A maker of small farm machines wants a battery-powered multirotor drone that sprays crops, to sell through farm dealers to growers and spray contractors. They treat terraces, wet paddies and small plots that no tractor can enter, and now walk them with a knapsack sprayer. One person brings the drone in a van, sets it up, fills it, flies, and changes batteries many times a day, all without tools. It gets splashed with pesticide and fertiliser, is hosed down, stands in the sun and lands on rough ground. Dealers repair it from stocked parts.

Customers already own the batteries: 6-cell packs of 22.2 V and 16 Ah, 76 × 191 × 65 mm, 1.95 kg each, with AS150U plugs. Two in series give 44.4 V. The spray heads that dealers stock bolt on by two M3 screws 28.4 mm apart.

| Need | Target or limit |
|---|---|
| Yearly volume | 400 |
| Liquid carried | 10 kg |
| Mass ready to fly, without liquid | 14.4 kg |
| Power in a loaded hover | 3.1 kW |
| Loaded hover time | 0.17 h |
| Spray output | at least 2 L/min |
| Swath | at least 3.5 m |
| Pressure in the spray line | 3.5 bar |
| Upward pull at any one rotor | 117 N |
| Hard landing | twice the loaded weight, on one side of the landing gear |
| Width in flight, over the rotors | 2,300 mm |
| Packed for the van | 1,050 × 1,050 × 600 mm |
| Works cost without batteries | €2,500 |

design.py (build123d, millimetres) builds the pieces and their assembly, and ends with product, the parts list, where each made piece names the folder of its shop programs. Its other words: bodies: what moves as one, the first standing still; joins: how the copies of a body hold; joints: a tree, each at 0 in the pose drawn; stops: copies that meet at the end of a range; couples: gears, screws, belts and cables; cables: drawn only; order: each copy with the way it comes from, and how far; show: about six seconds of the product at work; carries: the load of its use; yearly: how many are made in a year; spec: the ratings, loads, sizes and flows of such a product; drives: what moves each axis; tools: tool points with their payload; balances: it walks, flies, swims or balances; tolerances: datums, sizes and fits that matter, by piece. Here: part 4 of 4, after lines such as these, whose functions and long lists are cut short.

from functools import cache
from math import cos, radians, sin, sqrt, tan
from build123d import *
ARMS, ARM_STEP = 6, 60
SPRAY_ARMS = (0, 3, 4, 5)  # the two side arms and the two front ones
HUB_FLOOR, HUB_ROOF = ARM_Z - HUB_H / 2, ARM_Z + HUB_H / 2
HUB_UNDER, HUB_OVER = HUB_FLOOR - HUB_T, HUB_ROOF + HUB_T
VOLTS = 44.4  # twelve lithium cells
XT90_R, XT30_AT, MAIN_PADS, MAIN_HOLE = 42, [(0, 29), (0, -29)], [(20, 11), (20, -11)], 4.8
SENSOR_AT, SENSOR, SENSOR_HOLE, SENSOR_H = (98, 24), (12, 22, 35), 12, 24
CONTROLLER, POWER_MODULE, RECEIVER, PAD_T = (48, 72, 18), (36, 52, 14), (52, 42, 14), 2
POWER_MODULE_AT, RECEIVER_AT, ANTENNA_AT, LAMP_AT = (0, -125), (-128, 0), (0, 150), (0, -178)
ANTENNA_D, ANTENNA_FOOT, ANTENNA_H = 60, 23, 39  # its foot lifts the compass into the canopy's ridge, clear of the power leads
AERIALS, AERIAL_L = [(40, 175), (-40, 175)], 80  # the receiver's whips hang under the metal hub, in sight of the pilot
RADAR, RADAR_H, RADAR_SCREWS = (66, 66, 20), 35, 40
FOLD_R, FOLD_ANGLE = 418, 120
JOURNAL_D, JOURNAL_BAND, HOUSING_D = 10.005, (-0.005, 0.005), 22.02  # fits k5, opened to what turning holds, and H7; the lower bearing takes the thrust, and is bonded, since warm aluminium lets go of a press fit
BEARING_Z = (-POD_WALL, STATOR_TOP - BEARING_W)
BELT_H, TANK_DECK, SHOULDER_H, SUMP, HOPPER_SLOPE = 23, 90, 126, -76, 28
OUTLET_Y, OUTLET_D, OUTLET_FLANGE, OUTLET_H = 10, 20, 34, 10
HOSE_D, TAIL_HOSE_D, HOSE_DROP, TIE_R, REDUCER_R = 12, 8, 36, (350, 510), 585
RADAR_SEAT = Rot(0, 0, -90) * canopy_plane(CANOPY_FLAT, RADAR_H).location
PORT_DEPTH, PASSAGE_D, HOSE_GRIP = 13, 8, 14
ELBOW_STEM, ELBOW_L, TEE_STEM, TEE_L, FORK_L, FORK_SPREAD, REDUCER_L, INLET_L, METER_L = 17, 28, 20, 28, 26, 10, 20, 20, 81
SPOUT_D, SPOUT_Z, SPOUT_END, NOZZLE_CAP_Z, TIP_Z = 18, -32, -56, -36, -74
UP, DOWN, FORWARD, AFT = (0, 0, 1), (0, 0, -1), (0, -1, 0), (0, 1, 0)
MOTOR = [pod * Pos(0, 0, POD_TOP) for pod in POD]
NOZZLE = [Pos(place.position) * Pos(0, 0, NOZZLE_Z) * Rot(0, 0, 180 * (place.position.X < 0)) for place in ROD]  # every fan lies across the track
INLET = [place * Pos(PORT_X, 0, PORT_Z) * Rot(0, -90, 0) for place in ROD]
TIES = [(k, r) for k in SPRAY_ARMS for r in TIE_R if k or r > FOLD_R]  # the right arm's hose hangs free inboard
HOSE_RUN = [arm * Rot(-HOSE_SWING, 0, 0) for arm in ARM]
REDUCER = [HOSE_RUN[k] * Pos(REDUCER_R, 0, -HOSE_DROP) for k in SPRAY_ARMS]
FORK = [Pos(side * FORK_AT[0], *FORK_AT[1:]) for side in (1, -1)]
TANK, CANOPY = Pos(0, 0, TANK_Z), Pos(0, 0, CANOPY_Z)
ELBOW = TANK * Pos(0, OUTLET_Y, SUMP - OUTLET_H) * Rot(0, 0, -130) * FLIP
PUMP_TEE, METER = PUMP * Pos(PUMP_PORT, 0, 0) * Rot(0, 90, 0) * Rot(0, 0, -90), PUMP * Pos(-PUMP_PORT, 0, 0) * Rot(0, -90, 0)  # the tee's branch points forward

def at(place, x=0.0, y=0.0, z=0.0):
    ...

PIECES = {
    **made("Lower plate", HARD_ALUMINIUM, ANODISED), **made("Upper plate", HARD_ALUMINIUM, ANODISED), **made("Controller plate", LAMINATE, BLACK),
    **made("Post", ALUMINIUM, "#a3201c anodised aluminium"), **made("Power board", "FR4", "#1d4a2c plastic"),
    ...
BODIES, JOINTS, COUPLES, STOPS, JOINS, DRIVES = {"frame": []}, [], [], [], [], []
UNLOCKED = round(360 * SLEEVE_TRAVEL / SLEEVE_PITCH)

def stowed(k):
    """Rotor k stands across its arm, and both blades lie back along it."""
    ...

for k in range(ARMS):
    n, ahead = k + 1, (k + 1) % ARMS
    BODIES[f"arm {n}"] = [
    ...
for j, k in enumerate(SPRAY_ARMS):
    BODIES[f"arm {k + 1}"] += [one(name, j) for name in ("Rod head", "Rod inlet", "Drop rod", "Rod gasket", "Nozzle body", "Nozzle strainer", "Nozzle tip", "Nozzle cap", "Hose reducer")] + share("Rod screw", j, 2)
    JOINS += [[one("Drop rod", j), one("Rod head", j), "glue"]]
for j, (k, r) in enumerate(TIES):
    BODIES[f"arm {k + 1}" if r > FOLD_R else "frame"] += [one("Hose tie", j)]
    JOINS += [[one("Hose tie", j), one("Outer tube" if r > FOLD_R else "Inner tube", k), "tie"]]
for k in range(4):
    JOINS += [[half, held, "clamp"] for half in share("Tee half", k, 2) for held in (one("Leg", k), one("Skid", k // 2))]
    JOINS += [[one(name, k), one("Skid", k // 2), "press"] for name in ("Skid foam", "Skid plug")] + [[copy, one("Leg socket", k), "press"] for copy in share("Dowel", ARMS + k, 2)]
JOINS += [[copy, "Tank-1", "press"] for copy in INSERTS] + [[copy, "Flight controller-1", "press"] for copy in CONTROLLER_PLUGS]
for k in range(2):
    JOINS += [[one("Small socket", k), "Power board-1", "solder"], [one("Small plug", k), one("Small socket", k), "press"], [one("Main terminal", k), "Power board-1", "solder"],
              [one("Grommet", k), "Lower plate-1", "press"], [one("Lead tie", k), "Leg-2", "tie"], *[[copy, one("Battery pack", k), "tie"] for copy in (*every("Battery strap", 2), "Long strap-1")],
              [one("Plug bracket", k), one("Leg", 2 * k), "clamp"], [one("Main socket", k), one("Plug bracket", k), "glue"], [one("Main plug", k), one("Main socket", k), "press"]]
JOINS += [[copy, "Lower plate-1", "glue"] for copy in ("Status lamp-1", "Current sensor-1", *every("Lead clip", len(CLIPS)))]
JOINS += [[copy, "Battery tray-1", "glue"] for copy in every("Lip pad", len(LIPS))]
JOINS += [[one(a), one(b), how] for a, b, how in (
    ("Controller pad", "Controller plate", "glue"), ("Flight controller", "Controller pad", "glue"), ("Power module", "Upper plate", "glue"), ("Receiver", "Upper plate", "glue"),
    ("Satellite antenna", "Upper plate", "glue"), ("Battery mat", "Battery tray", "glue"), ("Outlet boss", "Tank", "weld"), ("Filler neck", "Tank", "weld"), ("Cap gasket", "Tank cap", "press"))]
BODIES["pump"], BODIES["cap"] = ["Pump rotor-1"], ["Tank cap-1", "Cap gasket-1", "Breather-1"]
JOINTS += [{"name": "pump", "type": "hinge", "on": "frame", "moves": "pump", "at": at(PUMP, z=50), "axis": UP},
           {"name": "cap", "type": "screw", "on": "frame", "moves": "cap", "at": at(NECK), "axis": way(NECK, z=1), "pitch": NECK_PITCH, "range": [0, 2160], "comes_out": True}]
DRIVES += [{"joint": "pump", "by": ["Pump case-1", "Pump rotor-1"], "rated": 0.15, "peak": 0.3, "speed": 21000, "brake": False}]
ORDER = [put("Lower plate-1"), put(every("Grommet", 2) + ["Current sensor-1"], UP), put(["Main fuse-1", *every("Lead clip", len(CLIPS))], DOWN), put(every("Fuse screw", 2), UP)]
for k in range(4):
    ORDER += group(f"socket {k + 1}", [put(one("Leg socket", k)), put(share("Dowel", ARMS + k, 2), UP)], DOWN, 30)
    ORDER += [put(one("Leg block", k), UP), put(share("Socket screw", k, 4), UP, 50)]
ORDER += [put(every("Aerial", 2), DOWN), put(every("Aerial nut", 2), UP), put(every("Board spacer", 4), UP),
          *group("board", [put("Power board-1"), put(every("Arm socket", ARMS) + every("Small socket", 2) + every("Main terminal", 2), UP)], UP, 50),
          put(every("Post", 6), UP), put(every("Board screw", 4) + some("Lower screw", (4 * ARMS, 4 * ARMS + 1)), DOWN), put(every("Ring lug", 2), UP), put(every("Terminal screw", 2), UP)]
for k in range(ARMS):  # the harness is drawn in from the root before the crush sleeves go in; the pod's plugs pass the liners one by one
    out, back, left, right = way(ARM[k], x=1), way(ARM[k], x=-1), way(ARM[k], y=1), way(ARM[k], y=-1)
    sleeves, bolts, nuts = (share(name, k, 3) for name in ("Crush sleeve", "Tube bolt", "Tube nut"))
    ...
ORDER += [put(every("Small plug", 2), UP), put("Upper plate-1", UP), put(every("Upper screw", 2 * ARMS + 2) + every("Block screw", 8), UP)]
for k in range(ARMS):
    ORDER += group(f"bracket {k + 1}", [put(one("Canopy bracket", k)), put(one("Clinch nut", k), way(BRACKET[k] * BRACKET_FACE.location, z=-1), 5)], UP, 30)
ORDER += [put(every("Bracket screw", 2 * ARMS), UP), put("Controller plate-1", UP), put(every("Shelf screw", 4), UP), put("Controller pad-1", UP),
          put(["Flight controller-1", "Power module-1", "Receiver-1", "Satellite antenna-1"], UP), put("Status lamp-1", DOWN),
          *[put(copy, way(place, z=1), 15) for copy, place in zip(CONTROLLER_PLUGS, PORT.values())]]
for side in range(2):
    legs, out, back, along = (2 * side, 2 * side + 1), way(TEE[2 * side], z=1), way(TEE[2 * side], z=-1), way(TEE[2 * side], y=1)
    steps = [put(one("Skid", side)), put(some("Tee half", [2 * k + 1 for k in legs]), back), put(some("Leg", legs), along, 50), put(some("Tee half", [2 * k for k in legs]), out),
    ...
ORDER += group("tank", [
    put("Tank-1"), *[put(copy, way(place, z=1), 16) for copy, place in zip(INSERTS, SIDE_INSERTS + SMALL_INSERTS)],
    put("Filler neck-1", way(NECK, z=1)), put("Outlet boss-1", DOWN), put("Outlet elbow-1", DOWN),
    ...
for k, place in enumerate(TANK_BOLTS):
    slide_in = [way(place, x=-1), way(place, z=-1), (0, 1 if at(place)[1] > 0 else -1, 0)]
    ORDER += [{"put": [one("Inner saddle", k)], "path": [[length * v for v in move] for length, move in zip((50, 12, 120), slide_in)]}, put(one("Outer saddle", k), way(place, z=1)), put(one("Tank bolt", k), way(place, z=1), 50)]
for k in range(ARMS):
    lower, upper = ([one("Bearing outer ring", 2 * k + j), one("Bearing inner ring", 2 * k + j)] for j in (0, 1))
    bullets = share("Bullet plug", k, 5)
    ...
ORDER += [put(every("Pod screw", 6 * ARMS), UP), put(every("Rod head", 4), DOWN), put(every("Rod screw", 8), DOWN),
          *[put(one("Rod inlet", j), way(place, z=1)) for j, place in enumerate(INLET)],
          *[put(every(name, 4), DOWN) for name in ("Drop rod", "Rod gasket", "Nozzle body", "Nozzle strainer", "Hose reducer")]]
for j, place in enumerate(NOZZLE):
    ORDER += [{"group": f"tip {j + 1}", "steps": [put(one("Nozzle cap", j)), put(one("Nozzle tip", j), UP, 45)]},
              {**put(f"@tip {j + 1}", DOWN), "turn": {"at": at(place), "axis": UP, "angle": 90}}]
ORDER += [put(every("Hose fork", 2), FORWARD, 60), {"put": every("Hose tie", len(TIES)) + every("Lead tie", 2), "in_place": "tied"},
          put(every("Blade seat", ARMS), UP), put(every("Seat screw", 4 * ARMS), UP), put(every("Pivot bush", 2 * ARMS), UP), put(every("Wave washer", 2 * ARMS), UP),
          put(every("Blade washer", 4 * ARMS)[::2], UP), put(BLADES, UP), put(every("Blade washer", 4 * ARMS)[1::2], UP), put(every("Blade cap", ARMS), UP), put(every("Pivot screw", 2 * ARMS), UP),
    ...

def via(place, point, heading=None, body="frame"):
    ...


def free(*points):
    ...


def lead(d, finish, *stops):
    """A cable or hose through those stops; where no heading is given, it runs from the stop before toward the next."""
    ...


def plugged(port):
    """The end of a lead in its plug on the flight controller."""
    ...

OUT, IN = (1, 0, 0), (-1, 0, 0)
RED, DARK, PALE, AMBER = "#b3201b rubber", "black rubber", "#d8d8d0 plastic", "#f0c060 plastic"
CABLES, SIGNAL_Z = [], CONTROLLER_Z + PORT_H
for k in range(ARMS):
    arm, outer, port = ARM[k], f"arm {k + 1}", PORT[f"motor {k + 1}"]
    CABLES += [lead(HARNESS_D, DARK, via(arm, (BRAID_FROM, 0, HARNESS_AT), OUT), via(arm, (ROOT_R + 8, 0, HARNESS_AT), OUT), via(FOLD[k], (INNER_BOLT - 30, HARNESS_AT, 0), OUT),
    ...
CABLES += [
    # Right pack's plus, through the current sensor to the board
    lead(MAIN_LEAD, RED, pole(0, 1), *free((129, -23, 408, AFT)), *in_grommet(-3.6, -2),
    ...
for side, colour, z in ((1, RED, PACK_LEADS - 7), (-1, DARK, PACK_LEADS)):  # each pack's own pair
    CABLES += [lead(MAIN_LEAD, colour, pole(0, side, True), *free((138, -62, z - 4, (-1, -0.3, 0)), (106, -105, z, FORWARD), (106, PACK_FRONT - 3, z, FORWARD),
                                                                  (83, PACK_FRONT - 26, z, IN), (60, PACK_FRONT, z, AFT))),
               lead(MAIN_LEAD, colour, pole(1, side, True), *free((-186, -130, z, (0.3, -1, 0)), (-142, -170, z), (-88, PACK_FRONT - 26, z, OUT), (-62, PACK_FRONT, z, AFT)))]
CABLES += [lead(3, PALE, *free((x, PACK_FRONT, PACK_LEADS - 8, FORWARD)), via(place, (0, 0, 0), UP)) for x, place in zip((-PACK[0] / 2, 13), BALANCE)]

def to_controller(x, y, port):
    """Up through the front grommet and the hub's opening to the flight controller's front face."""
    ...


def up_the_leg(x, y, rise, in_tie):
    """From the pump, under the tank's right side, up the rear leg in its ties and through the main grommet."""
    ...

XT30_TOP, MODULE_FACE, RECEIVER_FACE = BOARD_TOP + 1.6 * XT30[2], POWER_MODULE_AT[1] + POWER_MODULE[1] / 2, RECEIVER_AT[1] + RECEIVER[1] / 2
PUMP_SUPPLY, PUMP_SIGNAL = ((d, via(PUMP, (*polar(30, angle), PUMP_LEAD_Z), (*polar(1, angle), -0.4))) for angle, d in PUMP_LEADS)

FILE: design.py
CABLES += [
    lead(PUMP_SUPPLY[0], DARK, PUMP_SUPPLY[1], *up_the_leg(-3.3, 4.3, 0, (-1.9, 0)), *free((120, 46, 470), (60, 46, 474), (18, 38, 480, (-1, -0.4, 0)), (*XT30_AT[0], XT30_TOP, DOWN))),
    lead(PUMP_SIGNAL[0], DARK, PUMP_SIGNAL[1], *up_the_leg(4.6, 4.6, 5.5, (2.1, -1.5)), *free((139, 27, 476), (100, 28, 496)), plugged("pump")),
    lead(3, DARK, via(METER, (15, 0, 30), OUT), *free((-36, -188, 116), (-14, -164, 102), (20, -156, 96)), *up_the_leg(1.2, 5.8, 3, (2.1, 1.6)),
         *free((134, 26, 476), (100, 20, 496)), plugged("flow meter")),
    lead(2.5, DARK, *free((SENSOR_AT[0] - SENSOR[0] / 2, SENSOR_AT[1], HUB_FLOOR + SENSOR[2] - 3, IN), (67, 16, 478), (52, 11, 495)), plugged("current sensor")),
    lead(4, DARK, via(CANOPY * RADAR_SEAT, (RADAR[0] / 2 + 5, 6, 9), OUT), *free((66, -226, 450), (88, -220, 420), (76, -180, 404), (26, -138, 408)), *to_controller(3, 3, "radar")),
    lead(2.5, DARK, *free((0, LAMP_AT[1] + 12, HUB_UNDER - 4, AFT), (0, -146, 421, AFT)), *to_controller(0, -4, "lamp")),
    lead(4, RED, *free((*XT30_AT[1], XT30_TOP, UP), (0, -46, 476, (0, -1, 0.3)), (0, -72, 486, (0, -1, 0.3)), (0, MODULE_FACE, HUB_OVER + 7, FORWARD))),
    lead(3.5, DARK, *free((-10, MODULE_FACE, HUB_OVER + 8, AFT)), plugged("power module")),
    lead(3, DARK, *free((RECEIVER_AT[0] + RECEIVER[0] / 2, 10, HUB_OVER + 8, OUT)), plugged("receiver")),
    lead(3, DARK, *free((0, ANTENNA_AT[1] - ANTENNA_D / 2, HUB_OVER + ANTENNA_FOOT + 4, FORWARD)), plugged("antenna")),
    *[lead(2, DARK, *free((start, RECEIVER_FACE, HUB_OVER + 7, AFT), (start + 32, 82, HUB_OVER + 7), (start + 55, 110, 474), (x - 12, y - 16, 466), (x, y, HUB_FLOOR + 5.5, DOWN)))
      for start, (x, y) in zip((-112, -120), AERIALS)]]

# Hoses: sump, flow meter, pump, tee, a fork on each side, then under four arms to the drop rods.
SEATED = HOSE_GRIP - 2
CABLES += [
    lead(HOSE_D, "#3a3c38 plastic", via(ELBOW, (ELBOW_L - SEATED, 0, ELBOW_STEM), OUT), via(ELBOW, (ELBOW_L + 4, 0, ELBOW_STEM), OUT), *free((-110, -90, 96), (-144, -152, 108, (0, -1, -0.1))),
         via(METER, (0, 0, METER_L + 3), DOWN), via(METER, (0, 0, METER_L - SEATED), DOWN)),
    lead(HOSE_D, AMBER, via(PUMP_TEE, (0, 0, TEE_STEM + TEE_L - SEATED), UP), via(PUMP_TEE, (0, 0, TEE_STEM + TEE_L + 3), UP), *free((140, -186, 82, (1, 0.25, 0))),
         via(FORK[0], (0, 0, -16), UP), via(FORK[0], (0, 0, SEATED), UP)),
    lead(HOSE_D, AMBER, via(PUMP_TEE, (TEE_L - SEATED, 0, TEE_STEM), OUT), via(PUMP_TEE, (TEE_L + 1, 0, TEE_STEM), OUT), *free((20, -274, 88, IN), (-153, -207, 98, (-1, 1, 0))),
         via(FORK[1], (0, 0, -4), UP), via(FORK[1], (0, 0, SEATED), UP))]
for j, k in enumerate(SPRAY_ARMS):
    outer, side, front = f"arm {k + 1}", 1 if k in (0, 5) else -1, k > 3
    rise = [(184, -184, 301), (174, -212, 378), (162, -262, 417)] if front else [(168, -142, 305), (124, -108, 366), (126, -34, 385), (194, 0, 386 if side > 0 else 398)]
    ties = [via(HOSE_RUN[k], (r + end, 0, -HOSE_DROP), OUT, outer if r > FOLD_R else "frame") for arm, r in TIES if arm == k for end in (-4, 4)]
    mouth = (0, -FORK_SPREAD if front else FORK_SPREAD)
    CABLES += [
        lead(HOSE_D, AMBER, via(FORK[side < 0], (*mouth, 2 * FORK_L - SEATED), UP), via(FORK[side < 0], (*mouth, 2 * FORK_L + 4), UP),
             *free(*[(side * x, y, z) for x, y, z in rise + [(360, 0, 390)] * (k == 0)]), *ties, via(REDUCER[j], (SEATED - REDUCER_L, 0, 0), OUT, outer)),
        lead(TAIL_HOSE_D, AMBER, via(REDUCER[j], (REDUCER_L - SEATED, 0, 0), OUT, outer), via(REDUCER[j], (REDUCER_L + 1, 0, 0), OUT, outer),
             via(INLET[j], (0, 0, INLET_L + 1), DOWN, outer), via(INLET[j], (0, 0, INLET_L - SEATED), DOWN, outer))]

SPIN = {f"rotor {k + 1}": (-1) ** k * 3600 for k in range(ARMS)}
STOWED = {joint: angle + SPIN.get(joint, 0) for k in range(ARMS) for joint, angle in stowed(k).items()}
LOCKS, FOLDS = [f"lock {k + 1}.turn" for k in range(ARMS)], [f"fold {k + 1}" for k in range(ARMS)]

product = {
    "name": "Six-rotor crop-spraying drone, 10 litres",
    "yearly": 400,
    "pieces": PIECES,
    "bodies": BODIES,
    "joins": JOINS,
    "joints": JOINTS,
    "couples": COUPLES,
    "stops": STOPS,
    "drives": DRIVES,
    "tolerances": {"Motor shaft": {"features": [{"at": [JOURNAL_D / 2, 0, BEARING_Z[1]], "size": JOURNAL_BAND, "ra": 0.8}]}},
    "tools": [{"on": "Tank-1", "at": at(TANK, z=BELT_H), "payload_kg": 10}],
    "balances": True,
    "cables": CABLES,
    "order": ORDER,
    "carries": [{"on": ["Tank-1"], "newtons": 100}],
    "show": [{"move": {**SPIN, "pump": 7200}, "seconds": 3.5, "steady": True},
             {"move": {**STOWED, **dict.fromkeys(LOCKS, UNLOCKED)}, "seconds": 1.2},
             {"move": dict.fromkeys(FOLDS, FOLD_ANGLE), "seconds": 1.3},
             {"move": dict.fromkeys(FOLDS, 0), "seconds": 1}],
    "spec": {"grams": 14400, "volts": VOLTS, "watts": 3100, "run_hours": 0.17,
             "loads": [{"on": "Motor base-1", "newtons": 117, "way": UP, "at": at(MOTOR[0])}, {"in": "Rod head-1", "bar": 3.5}],
             "flows": [{"of": "water", "bar": 3.5, "in": at(TANK, y=OUTLET_Y, z=SUMP + 8), "out": at(nozzle, z=TIP_Z + 2), "bore": 0.8} for nozzle in NOZZLE]},
}
